Hand-over note: visit to a glaziers' supply wholesaler.

They want a hand-held glass cutter with a pistol grip that carries its own cutting oil. Their trade customers score flat glass 3 to 10 mm thick all day, and the small cutters they use now tire the fingers and need dipping in oil. It is a cheap product, 200,000 a year.

**Cutting**
- The hand presses with 20 to 60 N. A heavy hand reaches 150 N straight down, and nothing may break or bend.
- At 60 N the tool may be leant 30° either way along the cut, with the hand still clear of the glass.
- It runs along a 5 mm thick straightedge and should bear on it over at least 10 mm. If the hand wanders 2° either way, it must stay flat against the straightedge.

**Oil**
- At least 40 ml of light mineral cutting oil, with the level visible from outside.
- It is filled from a bottle with a 4 mm spout, without tools.
- Oil goes to the cut only while the tool is pressed down.
- Closed, it must not leak in a toolbox, whichever way up, from 5 to 40 °C.

**Handling**
- Fits a fist up to 90 mm across the four fingers.
- 120 g at most without oil.
- Goes in a hanging pack 200 x 90 x 25 mm.
- The user changes a worn cutting end with a small screwdriver.

**Maker**
The maker is a plastics moulder with a small-parts machine shop. It has no casting or forging, its mould slides travel only square to the mould, and assembly is by hand at bench presses.

---

**Which way the grip points**

Two load cases come out of the note: 150 N straight along the cutting head, and 60 N with the tool leant 30°, which puts 60 × sin 30° = 30 N sideways on the wheel. The head must also be fully pressed in at the lightest score, 20 N.

The lean settles the grip angle. The grip's nose face ends up 45 mm above the glass. With the grip at a right angle to the head, a heel 133 mm back would, at 30° of lean, sit at 45 × 0.87 − 133 × 0.5 = −27 mm, below the glass. I open the angle to 116.5°. The heel then clears by about 20 mm, and a 20 mm thick finger by about 13 mm. The grip also climbs towards the rear when the head is upright, so oil runs to the nose.

**Oil only when the wheel is down**

A fixed head with a wick always touching the wheel is simplest, but it wets the wheel at rest. A ball valve in the nose shuts properly, but it adds a ball, a seat and a close bore to a cheap tool. I choose a head that slides 2 mm. A wick runs from the tank through a tube and stops 1 mm short of the wheel. Pressing down carries the wheel 1 mm into the wick's tip, and a spring lifts it off again. The wick meters the oil, so there is no valve. The price is a slow weep in some positions, which I come back to below.

The spring has 3 active coils of 0.5 mm wire, 6 mm outside. Its rate is 79,000 × 0.5⁴ / (8 × 5.5³ × 3) = 1.24 N/mm. From 8 mm free it is squeezed to 6 mm at rest and 4 mm when pressed: 2.5 N and 5 N. Even a 20 N score seats the head.

**Where the push goes**

If the screw that retains the head also stopped its inward stroke, its 1.5 mm point would bear on barely 0.7 mm of keyway: 150 / (1.5 × 0.72) = 139 MPa in brass. Instead the head's top lands on the end face of a brass neck. They share about 13.7 mm², so 150 N gives 11 MPa. The neck's shoulder passes the load to the grip's collar over a ring from 11.3 to 14 mm across, at 2.8 MPa.

The sideways load goes through the tube. Its worst section is where it leaves the neck, 34.7 mm from the wheel's edge: 30 × 34.7 = 1,041 N·mm on a modulus of 8.5 mm³ is 122 MPa, against about 310 MPa for half-hard brass. A nominal 3 mm tube would see about 430 MPa and bend. So the tube is 4.5 mm nominal, which still leaves 0.75 mm of steel on each side of it in a 6 mm thick head.

I could press the tube straight into the plastic grip. But 0.03 mm of interference on 4.5 mm is 0.7% strain, about 20 MPa standing in acrylic that is wet with oil, and acrylic crazes under that. The brass neck takes the press fit, and its 11 mm spigot is cemented into a drafted socket with 0.06 to 0.15 mm round it. The leant load presses the socket's edge with about 8 MPa.

The tube is 54 mm long with a 1.2 mm bore. That is 45 diameters, too deep to drill cheaply, so I order drawn tube and turn the outside. At nearly 11 km a year a special size is reasonable. A keyway and a tail flat are milled in one set-up. The flat passes through a D-shaped hole in the grip and sets the wheel in the grip's plane to about 3°.

**The head**

Without casting, bright flat steel bar 18 x 6 mm is the natural blank: its faces are already the straightedge guides. It is sawn, milled, drilled, slotted and nickel plated. The point's flanks rise at 45° behind and 33.5° in front, so a 30° lean touches neither. The wheel is a stock carbide one, 4 x 1 mm with a 135° edge, standing about 0.5 mm proud. Its 1.08 mm axle drops into a blind hole and is staked over.

An M2.5 dog-point screw tightens on the floor of a counterbore, with its point 0.3 mm off the keyway's floor. The keyway's end keeps the head on. Its sides, 2.2 mm apart round a 1.5 mm point, give 10° of swivel each way, so the head can square itself to the straightedge.

**A tank that is also a grip**

The oil must be visible, so the grip is clear acrylic, tinted green. Two half shells would put over 300 mm of cemented oil seam under the hand. I mould the grip in one piece over a long core drawn from the butt, which leaves one seam of about 110 mm round a butt cover. The core tapers 0.6° a side, and walls run from 2 to about 4 mm over most of the tank. The socket lies at the neck's angle, where this shop's slides cannot travel, so its pin is a loose insert handled every shot. So is the piece that hollows the heel, which lies below the core's path. That labour stays open until it is costed.

The grip is 20 mm thick. Three short finger scallops at 24.5 mm pitch and one long one give about 98 mm for four fingers.

The cover is acrylic too, so solvent cement fuses the seam. Its filling hole is tapped M6, about 5 mm clear; M5 would leave a 4 mm spout almost no room for air to escape. The turned brass cap stops metal on plastic and squeezes an O-ring from 1.5 to 1.2 mm. Backed off, it lets air in along a flat on its thread.

A raised line moulded on the grip's side, 10 mm below the seam and parallel to it, shows how far to fill with the cap's end held up. Above it stay about 1.3 ml in the cover and 550 mm² × 10 mm = 5.5 ml in the grip: some 7 ml of air over 41 ml of oil.

Wheel, axle, screw, O-ring and wick cord are bought.

**Order of assembly**

Wheel and axle go into the head, and the cheek is staked with a shim in the slot. The tube is pressed into the neck, flat end first, and the neck is cemented into the grip. The butt cover follows. Once the cement has set, the wick is pushed in from the wheel's end and trimmed to a gauge. Then come spring, head and screw, and last the O-ring and cap.

**Against the hand-over note**

- 150 N straight down: met. The axle presses the steel cheeks with 150 / (3.14 × 1.08) = 44 MPa, and is itself sheared at 75 / 0.92 = 82 MPa, which is little for hardened steel.
- 60 N leant 30°: the hand is clear, with 13 mm under the fingers, and 122 MPa won't bend the tube. Its fatigue life isn't shown: plain half-hard brass lasts to about 140 MPa, less at a press fit or keyway. That has to be worked out, and the tube made of steel if it falls short.
- Bearing on a 5 mm straightedge: met, about 11 mm against 10.
- 2° of wander: the swivel allows it. The head's centre may sit 3° or more off the grip's plane. A 1.7 mm keyway would give 2.8° each way and leave 2.8 − 3 = −0.2° on one side, so the keyway is 2.2 mm wide. On the tube's 4.44 mm that gives asin(2.2 / 4.44) − asin(1.5 / 4.44) = 10° each way, and 10 − 2 × 3 = 4° even at twice that error. Staying flat isn't shown: friction on the neck, about 0.15 × 60 × 4 = 36 N·mm, takes 36 / 3.5 = 10 N of side push at the bearing face's rear end. If hands give less, the neck needs a low-friction washer.
- Oil: met, about 41 ml up to the fill line and visible, in a tank of about 48 ml. The straight part alone is 390 mm² × 98 mm = 38 ml.
- 4 mm spout, no tools: met, with 5 mm clear and a knurled cap.
- Oil only when pressed: missed. The wheel stands 1 mm clear of the wick at rest, but with the cap open and the nose down the wick still weeps slowly, and a drop could bridge the gap. Before release the nose needs a valve after all, shut at rest and opened by the head's 2 mm stroke, at the price of a few small parts, a close seat and a new tube: this one is fixed and full of wick, so the head's push cannot reach the nose.
- No leak whichever way up: missed. Warmed while nose down, the tank pushes oil slowly through the wick. It must be stored wheel up, because on its side a tank more than half full covers the wick's end too. The valve has to end this as well. A shut, brim-full tank has only some 2.5 ml of air, trapped round the filling boss, for the 1.2 ml or so by which its oil grows from 5 to 40 °C, and could crack: its strength at double pressure has to be worked out. Filled only to its line, it keeps about 7 ml of air for that.
- 90 mm fist: met, with 98 mm.
- 120 g: met at 108 g, made up of about 49 g acrylic, 40 g brass and 18 g steel.
- Pack: met, about 179 x 77 x 20 mm.
- Changing the head: met. Two turns of the screw free it.
- Cheap: not costed. That needs prices for parts and labour, and a target from the buyer.
- Glass 3 to 10 mm, all day: not shown. The 135° wheel is a usual choice, but glaziers have to try both thicknesses for a full day.

The valve is not in the model yet: it still has the fixed tube full of wick.

Weak spots remain. A 150 N push at 30° brings the tube to about 304 MPa, with no margin. Only 0.72 mm of steel stands beside the axle hole, and 0.42 mm beside the staking dimple, which must shrink if trial staking cracks it. The wheel sits 1 mm ahead of the swivel axis, too little to steer the head against friction on the neck, so the straightedge has to turn it. The cap's thread is cut in acrylic and will wear, and acrylic is brittle if the tool is dropped. Before release the thread needs a brass insert, and the grip drop tests, with thicker walls if it breaks. A tube put in wrong end first shows at once: its thicker length stays outside the neck, so it slides loose, and its round end will not enter the D-shaped hole.

design.py (build123d, millimetres) builds the pieces and their assembly, and ends with product, the parts list, where each made piece names the folder of its shop programs. Its other words: bodies: what moves as one, the first standing still; joins: how the copies of a body hold; joints: a tree, each at 0 in the pose drawn; holds_by: the pair that keeps a setting, or hand, or load; stops: copies that meet at the end of a range; springs: their two ends; order: each copy with the way it comes from, and how far; show: about six seconds of the product at work; stands: false if it is held, hung or bolted down; set: formed after fitting; comes_out: pulls right out; bends: pressed aside as the other moves; in_place: wound, tied or threaded where it sits; carries: the load of its use; yearly: how many are made in a year; spec: the ratings, loads, sizes and flows of such a product; turn: leaves its place by turning; tolerances: datums, sizes and fits that matter, by piece.

FILE: design.py
from functools import cache
from math import asin, cos, degrees, radians, sin, sqrt, tan

from build123d import *


# Handle: x runs along the grip to the nose, y toward its back; z = 0 is the parting plane, the origin the collar's face.
# A crown is how far an edge of the outline draws in, in mm or degrees, between the parting plane and the flat side.
HALF = 10  # half the thickness
LEVELS = range(0, 85, 12)  # degrees round the elliptic edge
BACK_Y, BACK_CROWN = 34.5, 11
BEND_X, BEND_R, NOSE_ANGLE, NOSE_CROWN = -35.7, 49, 63.5, 2
FINGERS, FINGER_PITCH, FINGER_R, FINGER_CROWN, RIM_CROWN = 4, 24.5, 19, 3, 1.5
FINGER_X, FINGER_Y = -20.5, 0  # floor of the first scallop
RIDGE_R, FACET_R = 1.5, 8  # each ridge widens to a facet at the side
TOE_ANGLE, TOE_CROWN = 53, 5  # where the first scallop ends, beside the collar
PALM_R, PALM_ANGLE, PALM_CROWN, HEEL_R = 80, 29.5, 2.7, 6  # the last scallop runs out into the heel
COLLAR_D, COLLAR_L, COLLAR_R = 19, 6, 1.5
BLOCK_L, BLOCK_REAR, BLOCK_R = 13, 9, 1.5  # the block inside the nose, from the collar's face and the neck's axis
SOCKET_D, SOCKET_L, SOCKET_DRAFT = 11.3, 11, 0.5  # leaves 0.05 to 0.15 round the spigot for cement
KEY_PLAY = 0.1  # of the tube's flat in the D-hole of the socket's floor
SEAM_X, SEAM_Y, SEAM_ANGLE = -134, 15.3, 53  # where the cap's axis meets the seam
FILL_DEPTH, FILL_L, FILL_D, FILL_SUNK = 10, 20, 1, 0.2  # raised fill line, this far below the seam: about 7 ml of air stay above it
TANK_HALF, TANK_FLOOR, TANK_WALL, TANK_DRAFT = 6.3, 3, 3.2, 0.6  # at the nose
ROOF_ANGLE, ROOF_CROWN, FLOOR_CROWN, CORE_X = 57, 8.5, 3, -190
POCKET_HALF, POCKET_DRAFT, POCKET_R = 7, 2, 3.5  # hollow of the heel
POCKET_MIDDLE = [(-154, 8), (-133.5, -7.5), (-122.5, -2.8), (-122, 8)]
POCKET_SIDE = [(-148.5, 8), (-133.5, -3.5), (-129, -1.7), (-128.5, 8)]

# Butt cover: z along the cap's axis from the seam. Rows: z, heel end, back end, half width, crowns of both ends.
COVER_H, COVER_R, COVER_WALL, LIP_H = 8.5, 2, 3, 2
DOME = [(0, -20.3, 24, HALF, 5.3, 13.5), (4, -17, 18.3, 9.2, 6, 10.5), (COVER_H, -11.5, 11.5, 7.6, 7, 7)]
LIP = [(-LIP_H, -17.5, 20.8, 7.3, 6.5, 10.5), (0, -17.6, 20.9, 7.4, 6.5, 10.5)]  # locates it, with 0.2 of play
HOLLOW = [(-LIP_H, -16.2, 19.4, 6.25, 5.5, 9.5), (COVER_H - COVER_WALL, -11.5, 12.5, 6.1, 4, 6)]
BOSS_D, BOSS_L, BOSS_DRAFT, ROOT_R = 9.6, 12, 0.5, 0.6
MOUTH_D, MOUTH_L, LEAD_D = 9.1, 0.8, 6.6  # filling mouth: the cap's flange stops on its floor, round the thread's lead-in

# Fill cap: z = 0 is the cover's face.
CAP_D, CAP_H, CAP_R, EDGE = 13.5, 9, 1.2, 0.3
KNURL_TEETH, KNURL_ROWS, KNURL_W, KNURL_L, KNURL_ROOT_D, KNURL_SUNK = 32, 8, 1.2, 1.65, 13, 0.05
THREAD_D, THREAD_PITCH, STEM_L = 6, 1, 8.5  # M6, ISO 261
RELIEF_D, RELIEF_L = 4.6, 1.5
VENT_X = 2.35  # air passes along a flat at the thread's root, whose blunt edges spare the plastic
RING_D, RING_CORD = 8, 1.5  # metric O-ring, as a face seal
GLAND_D, GLAND_H = 8.2, 1.2  # the ring's groove, which squeezes it by 20%
FLANGE_D = 8.7  # keeps the ring on the cap

# Neck, tube, wick and spring: z from the collar's face toward the wheel.
NECK_D, NECK_L, NECK_END_D, COVE_L, COVE_R = 14, 14.5, 9.2, 4.5, 7
SPIGOT_D, SPIGOT_L = 11, 10.5  # cemented into the socket
GROOVE_D, GROOVE_W, GROOVE_Z = 10, 2, -5  # the cement fills it and locks the neck in
SEAT_D, SEAT_Z = 7, 10.5  # spring pocket
BORE_D = 4.5  # reamed H7 in neck and head
SHANK_D, SHANK_L = BORE_D + 0.03, 6  # h7: a plain press fit, oil-tight without sealant
SLIDE_D = BORE_D - 0.06  # running fit
TUBE_START, TUBE_END, TUBE_BORE = -14, 40, 1.2
FLAT_X = 1.2  # floor of the keyway, and of the flat that sets the wheel in the handle's plane
KEYWAY_W, KEYWAY_SPARE = 2.2, 0.5  # its sides stop the swivel, its lower end the head
WICK_D, WICK_TAIL, WICK_TIP = 1.3, -20, 42.2  # snug in the bore; 1 clear of the wheel at rest, 1 into it at full stroke
SPRING_D, SPRING_WIRE, SPRING_COILS, SPRING_FREE = 6, 0.5, 3, 8  # coils and free length
STROKE = 2

# Head: z from its top toward the wheel, x toward the front.
HEAD_W, HEAD_T, HEAD_L = 18, 6, 30.5  # bright flat bar
HEAD_R, HEAD_EDGE_R = 0.5, 0.2
TIP_X, TIP_R, REAR_Z, FRONT_Z = 1, 1, 20.5, 25.2
SLOT_W, SLOT_Z = 1.06, 22  # sawn; after plating the wheel has 0.05 of side play
BORE_L, POINT_ANGLE = 26.3, 118  # the drill's cone leads the wick into the slot
AXLE_HOLE_D, AXLE_Z = 1.1, 28.7  # blind: its floor stops the axle
AXLE_D, AXLE_L = AXLE_HOLE_D - 0.02, 4.2
STAKE_D, STAKE_MOUTH_D = 1.7, 0.8  # dimple that closes the cheek over the axle
WHEEL_D, WHEEL_T, WHEEL_BORE, WHEEL_ANGLE = 4, 1, 1.12, 135  # stock carbide wheel
SCREW_D, SCREW_PITCH, SCREW_L, SCREW_Z = 2.5, 0.45, 5, 10  # DIN 922 screw, sunk in the front edge
PAN_D, PAN_H, PAN_R, DRIVE_W, DOG_D, DOG_L = 3.5, 1.5, 0.5, 0.4, 1.5, 1.25  # its head, slot and point
SINK_D, SCREW_GAP = 3.8, 0.3  # tight on the counterbore's floor, its point stays this far off the keyway's

THREAD_L = STEM_L - MOUTH_L - RELIEF_L
HEAD_Z = NECK_L + STROKE
KEYWAY_END = HEAD_Z + SCREW_Z + DOG_D / 2
KEYWAY_L = DOG_D + STROKE + KEYWAY_SPARE
SWIVEL = degrees(asin(KEYWAY_W / SLIDE_D) - asin(DOG_D / SLIDE_D))
SINK_X = FLAT_X + SCREW_GAP + SCREW_L
HEAD_CORNERS = [(-HEAD_W / 2, 0), (HEAD_W / 2, 0), (HEAD_W / 2, FRONT_Z), (TIP_X, HEAD_L), (-HEAD_W / 2, REAR_Z)]
AXLE_PLACE = Location((TIP_X, 0, AXLE_Z), (-90, 0, 0))
COVE = RadiusArc((NECK_D / 2, NECK_L - COVE_L), (NECK_END_D / 2, NECK_L), COVE_R)
BEND_CENTRE = Vector(BEND_X, BACK_Y - BEND_R)
NECK = Plane((0, 0), x_dir=Vector(0, 1).rotate(Axis.Z, -NOSE_ANGLE), z_dir=Vector(1, 0).rotate(Axis.Z, -NOSE_ANGLE))
SEAM = Plane((SEAM_X, SEAM_Y), x_dir=Vector(1, 0).rotate(Axis.Z, SEAM_ANGLE), z_dir=Vector(0, 1).rotate(Axis.Z, SEAM_ANGLE))
UP = (Align.CENTER, Align.CENTER, Align.MIN)


def pillow(outline, half, draft_x=0, draft_y=0):
    """A body with round edges and flat sides, which may lean about x and y. outline(t) is drawn in by t times its crowns."""
    with BuildPart() as body:
        for angle in LEVELS:
            rise = sin(radians(angle)) / sin(radians(LEVELS[-1]))
            with BuildSketch(Plane(Location((0, 0, half * rise), (draft_x * rise, draft_y * rise, 0)))):
                add(outline(1 - cos(radians(angle))))
        loft()
        mirror(about=Plane.XY)
    return body.part


def grip_outline(t):
    crown = FINGER_CROWN * t * (2 - t) + RIM_CROWN * t**4  # a shallow arch with a tight rim
    finger_r = FINGER_R + crown
    first = Vector(FINGER_X, FINGER_Y - FINGER_R)
    toe = first + Vector(finger_r, 0).rotate(Axis.Z, TOE_ANGLE + TOE_CROWN * t)
    ridges = [first + (-(k + 0.5) * FINGER_PITCH, sqrt(finger_r**2 - FINGER_PITCH**2 / 4)) for k in range(FINGERS - 1)]
    with BuildSketch() as plan:
        with BuildLine():
            bend = CenterArc(BEND_CENTRE, BEND_R - BACK_CROWN * t, 90, NOSE_CROWN * t - NOSE_ANGLE)
            palm = CenterArc((FINGER_X - (FINGERS - 1) * FINGER_PITCH, FINGER_Y - PALM_R), PALM_R + crown, 90, PALM_ANGLE - PALM_CROWN * t)
            Line(bend @ 1, toe)
            for start, end in zip([toe, *ridges], [*ridges, palm @ 0]):
                RadiusArc(start, end, -finger_r)
            butt = palm @ 1 + SEAM.z_dir * BACK_Y
            Polyline(palm @ 1, butt, (butt.X, (bend @ 0).Y), bend @ 0)
        make_face()
        for corners, radius in ((ridges, RIDGE_R + FACET_R * t**2), ([bend @ 1, toe], RIDGE_R), ([palm @ 1], HEEL_R)):
            fillet([plan.vertices().sort_by_distance(corner)[0] for corner in corners], radius)
    return plan.sketch


def tank_outline(t):
    slope = tan(radians(TANK_DRAFT))
    floor = TANK_FLOOR + FLOOR_CROWN * t
    with BuildSketch() as plan:
        with BuildLine():
            roof = CenterArc(BEND_CENTRE, BEND_R - TANK_WALL - ROOF_CROWN * t, 90 - TANK_DRAFT, -ROOF_ANGLE)
            crest = roof @ 0
            Polyline(roof @ 1, (0, floor), (CORE_X, floor + slope * CORE_X), (CORE_X, crest.Y + slope * (crest.X - CORE_X)), crest)
        make_face()
    return plan.sketch


def pocket_outline(t):
    corners = [Vector(middle) * (1 - t) + Vector(side) * t for middle, side in zip(POCKET_MIDDLE, POCKET_SIDE)]
    with BuildSketch() as plan:
        Polygon(*corners, align=None)
        fillet(plan.vertices().sort_by_distance(corners[1])[0], POCKET_R)
        fillet(plan.vertices().sort_by_distance(corners[2])[0], RIDGE_R)
    return plan.sketch


@cache
def grip():
    """The handle's outside."""
    with BuildPart() as body:
        add(pillow(grip_outline, HALF))
        split(bisect_by=SEAM, keep=Keep.BOTTOM)
        with BuildSketch(NECK):
            Circle(COLLAR_D / 2)
        extrude(amount=-COLLAR_L)
        fillet(body.faces().sort_by(Axis(NECK.location))[-1].edges(), COLLAR_R)
    return body.part


@cache
def hollows():
    """The oil tank, the hollow of the heel, and the neck's socket with its D-hole."""
    with BuildPart() as tank:
        add(pillow(tank_outline, TANK_HALF, draft_y=TANK_DRAFT))
        with BuildSketch(Plane(NECK.origin, x_dir=NECK.x_dir, z_dir=(0, 0, -1))):
            with Locations((-BLOCK_REAR, -BLOCK_L)):
                RectangleRounded(BACK_Y, BACK_Y, BLOCK_R, align=Align.MIN)
        extrude(amount=HALF, both=True, mode=Mode.SUBTRACT)
    with BuildPart() as socket:
        with BuildSketch(NECK):
            Circle(SOCKET_D / 2)
        extrude(amount=-SOCKET_L, taper=SOCKET_DRAFT)
        with BuildSketch(NECK):
            Circle(SLIDE_D / 2 + KEY_PLAY)
            split(bisect_by=Plane.YZ.offset(FLAT_X + KEY_PLAY), keep=Keep.BOTTOM)
        extrude(amount=-BLOCK_L)
    return tank.part, pillow(pocket_outline, POCKET_HALF, draft_x=POCKET_DRAFT), socket.part


def make_handle():
    body, rooms = grip(), hollows()
    with BuildPart() as handle:
        add(body)
        for room in rooms:
            add(room, mode=Mode.SUBTRACT)
        with Locations(SEAM.location * Pos(0, FILL_SUNK - HALF, -FILL_DEPTH)):  # fill line
            Cylinder(FILL_D / 2, FILL_L, rotation=(0, 90, 0))
    return handle.part


def oval(heel, back, half, heel_crown, back_crown):
    with BuildSketch() as section:
        with BuildLine():
            rear = EllipticalCenterArc((heel + heel_crown, 0), heel_crown, half, start_angle=90, arc_size=180)
            front = EllipticalCenterArc((back - back_crown, 0), back_crown, half, start_angle=-90, arc_size=180)
            Line(rear @ 1, front @ 0)
            Line(front @ 1, rear @ 0)
        make_face()
    return section.sketch


def oval_loft(rows):
    with BuildPart() as body:
        for z, *row in rows:
            with BuildSketch(Plane.XY.offset(z)):
                add(oval(*row))
        loft()
    return body.part


def cover_dome():
    with BuildPart() as dome:
        add(oval_loft(DOME))
        fillet(dome.faces().sort_by(Axis.Z)[-1].edges(), COVER_R)
    return dome.part


def cover_body():
    """The butt cover without its filling hole."""
    with BuildPart() as cover:
        add(cover_dome())
        add(oval_loft(LIP))
        add(oval_loft(HOLLOW), mode=Mode.SUBTRACT)
        with BuildSketch(Plane.XY.offset(COVER_H - COVER_WALL)):
            Circle(BOSS_D / 2)
        extrude(amount=COVER_WALL - BOSS_L, taper=BOSS_DRAFT)
        fillet(cover.faces().filter_by(Plane.XY).sort_by(Axis.Z)[-2].edges(), ROOT_R)
        with Locations((0, 0, COVER_H)):
            Hole(MOUTH_D / 2, MOUTH_L)
    return cover.part


def make_butt_cover():
    with BuildPart() as cover:
        add(cover_body())
        with Locations((0, 0, COVER_H - MOUTH_L)):
            CounterSinkHole(THREAD_D / 2, LEAD_D / 2, counter_sink_angle=90)
    return cover.part


def make_fill_cap():
    with BuildPart() as diamond:
        with BuildSketch(Plane.YZ.offset(KNURL_ROOT_D / 2 - KNURL_SUNK)):
            Polygon((KNURL_W / 2, 0), (0, KNURL_L / 2), (-KNURL_W / 2, 0), (0, -KNURL_L / 2))
        loft([diamond.pending_faces[0], Vertex(CAP_D / 2, 0, 0)])
    knurl = [Location((0, 0, GLAND_H + EDGE + (row + 1) * KNURL_L / 2), (0, 0, (tooth + row / 2) * 360 / KNURL_TEETH))
             for row in range(KNURL_ROWS) for tooth in range(KNURL_TEETH)]
    with BuildPart() as cap:
        Cylinder(GLAND_D / 2, GLAND_H, align=UP)
        with Locations((0, 0, GLAND_H)):
            Cylinder(KNURL_ROOT_D / 2, CAP_H, align=UP)
        fillet(cap.edges().sort_by(Axis.Z)[-1], CAP_R)
        with Locations((0, 0, -MOUTH_L)):
            Cylinder(FLANGE_D / 2, MOUTH_L, align=UP)
        with Locations((0, 0, -STEM_L)):
            Cylinder(RELIEF_D / 2, STEM_L, align=UP)
            Cylinder(THREAD_D / 2, THREAD_L, align=UP)
        chamfer(cap.edges().sort_by(Axis.Z)[0], (THREAD_D - RELIEF_D) / 2)
        with Locations((VENT_X, 0, -STEM_L)):  # air flat
            Box(THREAD_D, THREAD_D, THREAD_L, align=(Align.MIN, Align.CENTER, Align.MIN), mode=Mode.SUBTRACT)
        with Locations(*knurl):
            add(diamond.part)
    return cap.part


def make_cap_seal():
    with BuildPart() as ring:
        Torus((RING_D + RING_CORD) / 2, RING_CORD / 2)
    return ring.part


def make_neck():
    with BuildPart() as neck:
        with BuildSketch(Plane.XZ):
            with BuildLine():
                add(COVE)
                Polyline(COVE @ 1, (0, NECK_L), (0, -SPIGOT_L), (SPIGOT_D / 2, -SPIGOT_L), (SPIGOT_D / 2, 0), (NECK_D / 2, 0), COVE @ 0)
            make_face()
            with Locations((GROOVE_D / 2, GROOVE_Z)):
                Rectangle(SPIGOT_D, GROOVE_W, align=(Align.MIN, Align.CENTER), mode=Mode.SUBTRACT)
        revolve(axis=Axis.Z)
        chamfer(neck.edges().sort_by(Axis.Z)[0], EDGE)
        with Locations((0, 0, NECK_L)):
            CounterBoreHole(BORE_D / 2, SEAT_D / 2, NECK_L - SEAT_Z)
    return neck.part


def make_wick_tube():
    with BuildPart() as tube:
        for diameter, start, end in ((SLIDE_D, TUBE_START, TUBE_END), (SHANK_D, SEAT_Z - SHANK_L, SEAT_Z)):
            with BuildSketch(Plane.XY.offset(start)):
                Circle(diameter / 2)
            extrude(amount=end - start)
        ends = tube.edges().sort_by(Axis.Z)
        chamfer([ends[0], ends[-1]], EDGE)
        Hole(TUBE_BORE / 2, TUBE_END)
        with BuildSketch(Plane.YZ.offset(FLAT_X)):
            with Locations((0, KEYWAY_END - KEYWAY_L / 2)):
                RectangleRounded(KEYWAY_W, KEYWAY_L, DOG_D / 2)  # corners as round as the screw's point, which swivels at rest too
            with Locations((0, TUBE_START)):
                Rectangle(BORE_D, -SPIGOT_L - TUBE_START, align=(Align.CENTER, Align.MIN))
        extrude(amount=BORE_D, mode=Mode.SUBTRACT)
    return tube.part


def make_wick():
    with BuildPart() as wick:
        Cylinder(WICK_D / 2, WICK_TIP - WICK_TAIL, align=UP)
    return wick.part


def make_spring():
    with BuildPart() as spring:
        Cylinder(SPRING_D / 2, HEAD_Z - SEAT_Z, align=UP)
        Hole(SPRING_D / 2 - SPRING_WIRE)
    return spring.part


def drilled(diameter, depth):
    """A blind hole along z, with the drill's cone."""
    with BuildPart() as hole:
        Cylinder(diameter / 2, depth, align=UP)
        with Locations((0, 0, depth)):
            Cone(diameter / 2, 0, diameter / 2 / tan(radians(POINT_ANGLE / 2)), align=UP)
    return hole.part


def head_blank():
    """The head before it is staked."""
    with BuildPart() as head:
        with BuildSketch(Plane.XZ) as outline:
            Polygon(*HEAD_CORNERS, align=None)
            fillet(outline.vertices().sort_by(Axis.Y)[:-1], HEAD_R)
            fillet(outline.vertices().sort_by(Axis.Y)[-1], TIP_R)
        extrude(amount=HEAD_T / 2, both=True)
        fillet(head.faces().filter_by(Axis.Y).edges(), HEAD_EDGE_R)
        add(drilled(BORE_D, BORE_L), mode=Mode.SUBTRACT)
        with Locations(Plane((TIP_X, HEAD_T / 2, AXLE_Z), z_dir=(0, -1, 0))):
            add(drilled(AXLE_HOLE_D, (HEAD_T + AXLE_L) / 2), mode=Mode.SUBTRACT)
        with Locations((0, 0, SLOT_Z)):
            Box(HEAD_W, SLOT_W, HEAD_L, align=UP, mode=Mode.SUBTRACT)
        with Locations(Plane((HEAD_W / 2, 0, SCREW_Z), z_dir=(1, 0, 0))):
            CounterBoreHole(SCREW_D / 2, SINK_D / 2, HEAD_W / 2 - SINK_X, HEAD_W / 2)
    return head.part


def make_head():
    cover = (HEAD_T - AXLE_L) / 2
    with BuildPart() as head:
        add(head_blank())
        with Locations(AXLE_PLACE * Pos(0, 0, HEAD_T / 2)):
            Cylinder(AXLE_HOLE_D / 2, cover, align=(Align.CENTER, Align.CENTER, Align.MAX))
            CounterSinkHole(STAKE_MOUTH_D / 2, STAKE_D / 2, cover, 90)
    return head.part


def make_cutting_wheel():
    land = WHEEL_D / 2 - WHEEL_T / 2 / tan(radians(WHEEL_ANGLE / 2))
    with BuildPart() as wheel:
        Cone(WHEEL_D / 2, land, WHEEL_T / 2, align=UP)
        mirror(about=Plane.XY)
        Hole(WHEEL_BORE / 2)
    return wheel.part


def make_axle():
    with BuildPart() as axle:
        Cylinder(AXLE_D / 2, AXLE_L)
        chamfer(axle.edges().filter_by(GeomType.CIRCLE), AXLE_D / 10)
    return axle.part


def make_retaining_screw():
    with BuildPart() as screw:
        with Locations((0, 0, DOG_L - SCREW_L)):
            Cylinder(SCREW_D / 2, SCREW_L - DOG_L, align=UP)
        chamfer(screw.edges().sort_by(Axis.Z)[0], EDGE)
        with Locations((0, 0, -SCREW_L)):
            Cylinder(DOG_D / 2, DOG_L, align=UP)
        Cylinder(PAN_D / 2, PAN_H, align=UP)
        fillet(screw.edges().sort_by(Axis.Z)[-1], PAN_R)
        with Locations((0, 0, PAN_H)):
            Box(PAN_D, DRIVE_W, PAN_H, mode=Mode.SUBTRACT)
    return screw.part


ON_FLOOR = Pos(0, 0, HALF)
AT_NECK = ON_FLOOR * NECK.location
AT_HEAD = AT_NECK * Pos(0, 0, HEAD_Z)
AT_AXLE = AT_HEAD * AXLE_PLACE
AT_SEAM = ON_FLOOR * SEAM.location
AT_CAP = AT_SEAM * Pos(0, 0, COVER_H)

if __name__ == "__main__":
    assembly = Compound(children=[
        ON_FLOOR * make_handle(),  # Handle
        AT_SEAM * make_butt_cover(),  # Butt cover
        AT_CAP * make_fill_cap(),  # Fill cap
        AT_CAP * Pos(0, 0, GLAND_H / 2) * make_cap_seal(),  # Cap seal
        AT_NECK * make_neck(),  # Neck
        AT_NECK * make_wick_tube(),  # Wick tube
        AT_NECK * Pos(0, 0, WICK_TAIL) * make_wick(),  # Wick
        AT_NECK * Pos(0, 0, SEAT_Z) * make_spring(),  # Spring
        AT_HEAD * make_head(),  # Head
        AT_HEAD * Location((SINK_X, 0, SCREW_Z), (0, 90, 0)) * make_retaining_screw(),  # Retaining screw
        AT_AXLE * make_cutting_wheel(),  # Cutting wheel
        AT_AXLE * make_axle(),  # Axle
    ])


def point(place, x=0, y=0, z=0):
    return list((place * Pos(x, y, z)).position)


DOWN, BACK, OUT = list(NECK.z_dir), list(-NECK.z_dir), list(SEAM.z_dir)
GREEN = "#00c496 clear"
product = {
    "name": "Oil-fed pistol-grip glass cutter",
    "yearly": 200000,

    "pieces": {
        "Handle": {"folder": "handle", "material": "acrylic", "finish": GREEN},
        "Butt cover": {"folder": "butt_cover", "material": "acrylic", "finish": GREEN,
                       "threads": [{"male": False, "d": THREAD_D, "pitch": THREAD_PITCH, "from": [0, 0, COVER_H - MOUTH_L], "to": [0, 0, COVER_H - BOSS_L]}]},
        "Fill cap": {"folder": "fill_cap", "material": "brass C360", "finish": "brass",
                     "threads": [{"male": True, "d": THREAD_D, "pitch": THREAD_PITCH, "from": [0, 0, -STEM_L], "to": [0, 0, THREAD_L - STEM_L]}]},
        "Neck": {"folder": "neck", "material": "brass C360", "finish": "brass"},
        "Wick tube": {"folder": "wick_tube", "material": "brass C360", "finish": "brass"},
        "Spring": {"folder": "spring", "material": "spring steel", "finish": "steel"},
        "Head": {"folder": "head", "material": "mild steel S235", "finish": "nickel", "set": True,
                 "threads": [{"male": False, "d": SCREW_D, "pitch": SCREW_PITCH, "from": [SINK_X, 0, SCREW_Z], "to": [BORE_D / 2, 0, SCREW_Z]}]},
        "Cap seal": {"bought": f"ORING {RING_D}x{RING_CORD}", "material": "rubber NBR", "finish": "black rubber"},
        "Wick": {"bought": f"braided cotton wick cord {WICK_D} mm, wire-cored", "material": "cotton cord", "finish": "white fabric", "grams": 0.06},
        "Retaining screw": {"bought": f"slotted pan head screw with dog point M{SCREW_D} x {SCREW_L}, DIN 922",
                            "material": "free-cutting steel 11SMnPb30", "finish": "zinc steel", "grams": 0.25,
                            "threads": [{"male": True, "d": SCREW_D, "pitch": SCREW_PITCH, "from": [0, 0, 0], "to": [0, 0, DOG_L - SCREW_L]}]},
        "Cutting wheel": {"bought": f"carbide glass cutting wheel {WHEEL_D} x {WHEEL_T}, bore {WHEEL_BORE} +-0.01, {WHEEL_ANGLE} deg",
                          "material": "tungsten carbide", "finish": "dark grey steel", "grams": 0.15},
        "Axle": {"bought": f"hardened ground wheel axle {AXLE_D:g} h6 x {AXLE_L}", "material": "bearing steel 100Cr6", "finish": "steel", "grams": 0.03},
    },

    "bodies": {
        "grip": ["Handle-1", "Butt cover-1", "Neck-1", "Wick tube-1", "Wick-1"],
        "head": ["Head-1", "Axle-1", "Retaining screw-1"],
        "wheel": ["Cutting wheel-1"],
        "cap": ["Fill cap-1", "Cap seal-1"],
    },
    "joins": [
        ["Butt cover-1", "Handle-1", "glue"],  # acrylic solvent cement, which fuses the seam oil-tight
        ["Neck-1", "Handle-1", "glue"],  # gap-filling acrylic cement seals it; the shoulder takes the thrust
        ["Wick tube-1", "Neck-1", "press"],  # by a sleeve that lands on the neck's face and so sets the projection
        ["Wick-1", "Wick tube-1", "press"],  # pushed in by its wire, which ends inside the tube; friction holds it
        ["Head-1", "Axle-1", "stake"],  # with a shim in the slot to keep it open
    ],
    "joints": [
        {"name": "feed", "type": "turn-slide", "on": "grip", "moves": "head", "at": point(AT_HEAD), "axis": BACK,
         "range": {"slide": [0, STROKE], "turn": [-SWIVEL, SWIVEL]}},
        {"name": "score", "type": "hinge", "on": "head", "moves": "wheel", "at": point(AT_AXLE), "axis": [0, 0, 1]},
        {"name": "vent", "type": "screw", "on": "grip", "moves": "cap", "at": point(AT_CAP), "axis": OUT, "pitch": THREAD_PITCH,
         "range": [0, 360 * (STEM_L - MOUTH_L) / THREAD_PITCH], "comes_out": True,
         "holds_by": ["Cap seal-1", "Butt cover-1"]},  # the ring holds it shut; backed off, only the thread's friction does
    ],
    "stops": [
        {"joint": "feed.slide", "at": 0, "between": ["Retaining screw-1", "Wick tube-1"]},
        {"joint": "feed.slide", "at": STROKE, "between": ["Head-1", "Neck-1"]},
        *({"joint": "feed.turn", "at": end, "between": ["Retaining screw-1", "Wick tube-1"]} for end in (-SWIVEL, SWIVEL)),
        {"joint": "vent", "at": 0, "between": ["Fill cap-1", "Butt cover-1"]},
    ],
    "bends": [["Wick-1", "Cutting wheel-1"]],
    "springs": [{"copy": "Spring-1", "from": ["grip", point(AT_NECK, z=SEAT_Z)], "to": ["head", point(AT_HEAD)]}],
    "order": [
        {"put": ["Handle-1"]},
        {"group": "nose", "steps": [
            {"put": ["Neck-1"]},
            {"put": ["Wick tube-1"], "from": DOWN, "travel": 30}]},
        {"put": ["@nose"], "from": DOWN, "travel": 20},
        {"put": ["Butt cover-1"], "from": OUT, "travel": 10},
        {"put": ["Wick-1"], "in_place": "threaded"},  # from the wheel's end, once the cement has set; it is renewed the same way
        {"put": ["Spring-1"], "from": DOWN, "travel": 40},
        {"group": "cutter", "steps": [
            {"put": ["Head-1"]},
            {"put": ["Cutting wheel-1"], "from": DOWN, "travel": 10},
            {"put": ["Axle-1"], "from": [0, 0, 1], "travel": 10}]},
        {"put": ["@cutter"], "from": DOWN, "travel": 30},
        {"put": ["Retaining screw-1"], "from": list(NECK.x_dir), "travel": 12},
        {"group": "plug", "steps": [
            {"put": ["Fill cap-1"]},
            {"put": ["Cap seal-1"], "from": list(-SEAM.z_dir), "travel": 15}]},
        {"put": ["@plug"], "from": OUT, "travel": 15},
    ],
    "show": [
        {"move": {"vent": 360}, "seconds": 1},
        {"move": {"feed.slide": STROKE}, "seconds": 0.7},
        {"move": {"score": 720, "feed.turn": SWIVEL}, "seconds": 1.2, "steady": True},
        {"move": {"score": 1440, "feed.turn": -SWIVEL}, "seconds": 1.2, "steady": True},
        {"move": {"feed.slide": 0, "feed.turn": 0}, "seconds": 0.7},
        {"move": {"vent": 0}, "seconds": 1},
    ],
    "tolerances": {"Wick tube": {"features": [{"at": [0, SHANK_D / 2, SEAT_Z - SHANK_L / 2], "size": "h7"}]}},
    "carries": [{"on": ["Cutting wheel-1"], "newtons": 60, "way": BACK}],
    "spec": {
        "grams": 108,
        "loads": [{"on": "Cutting wheel-1", "newtons": 150, "way": BACK},
                  {"on": "Cutting wheel-1", "newtons": 60, "way": list(-NECK.z_dir.rotate(Axis.Z, 30))}],  # scoring with the head leant over
        "flows": [
            # The air passage begins just inside the O-ring, which shuts its mouth at vent = 0
            {"of": "air", "in": point(AT_CAP, x=THREAD_D / 2 - EDGE, z=-MOUTH_L - EDGE), "out": point(AT_CAP, z=-BOSS_L - LIP_H), "open": {"vent": 360}},
            # No valve: the wick meters the oil, and the shut cap holds it back. The stroke only brings the wheel to the wick.
            {"of": "oil", "in": point(AT_NECK, x=-BORE_D, z=WICK_TAIL), "out": point(AT_NECK, x=WICK_D, z=TUBE_END + STROKE)},
        ],
    },
    "stands": False,
}
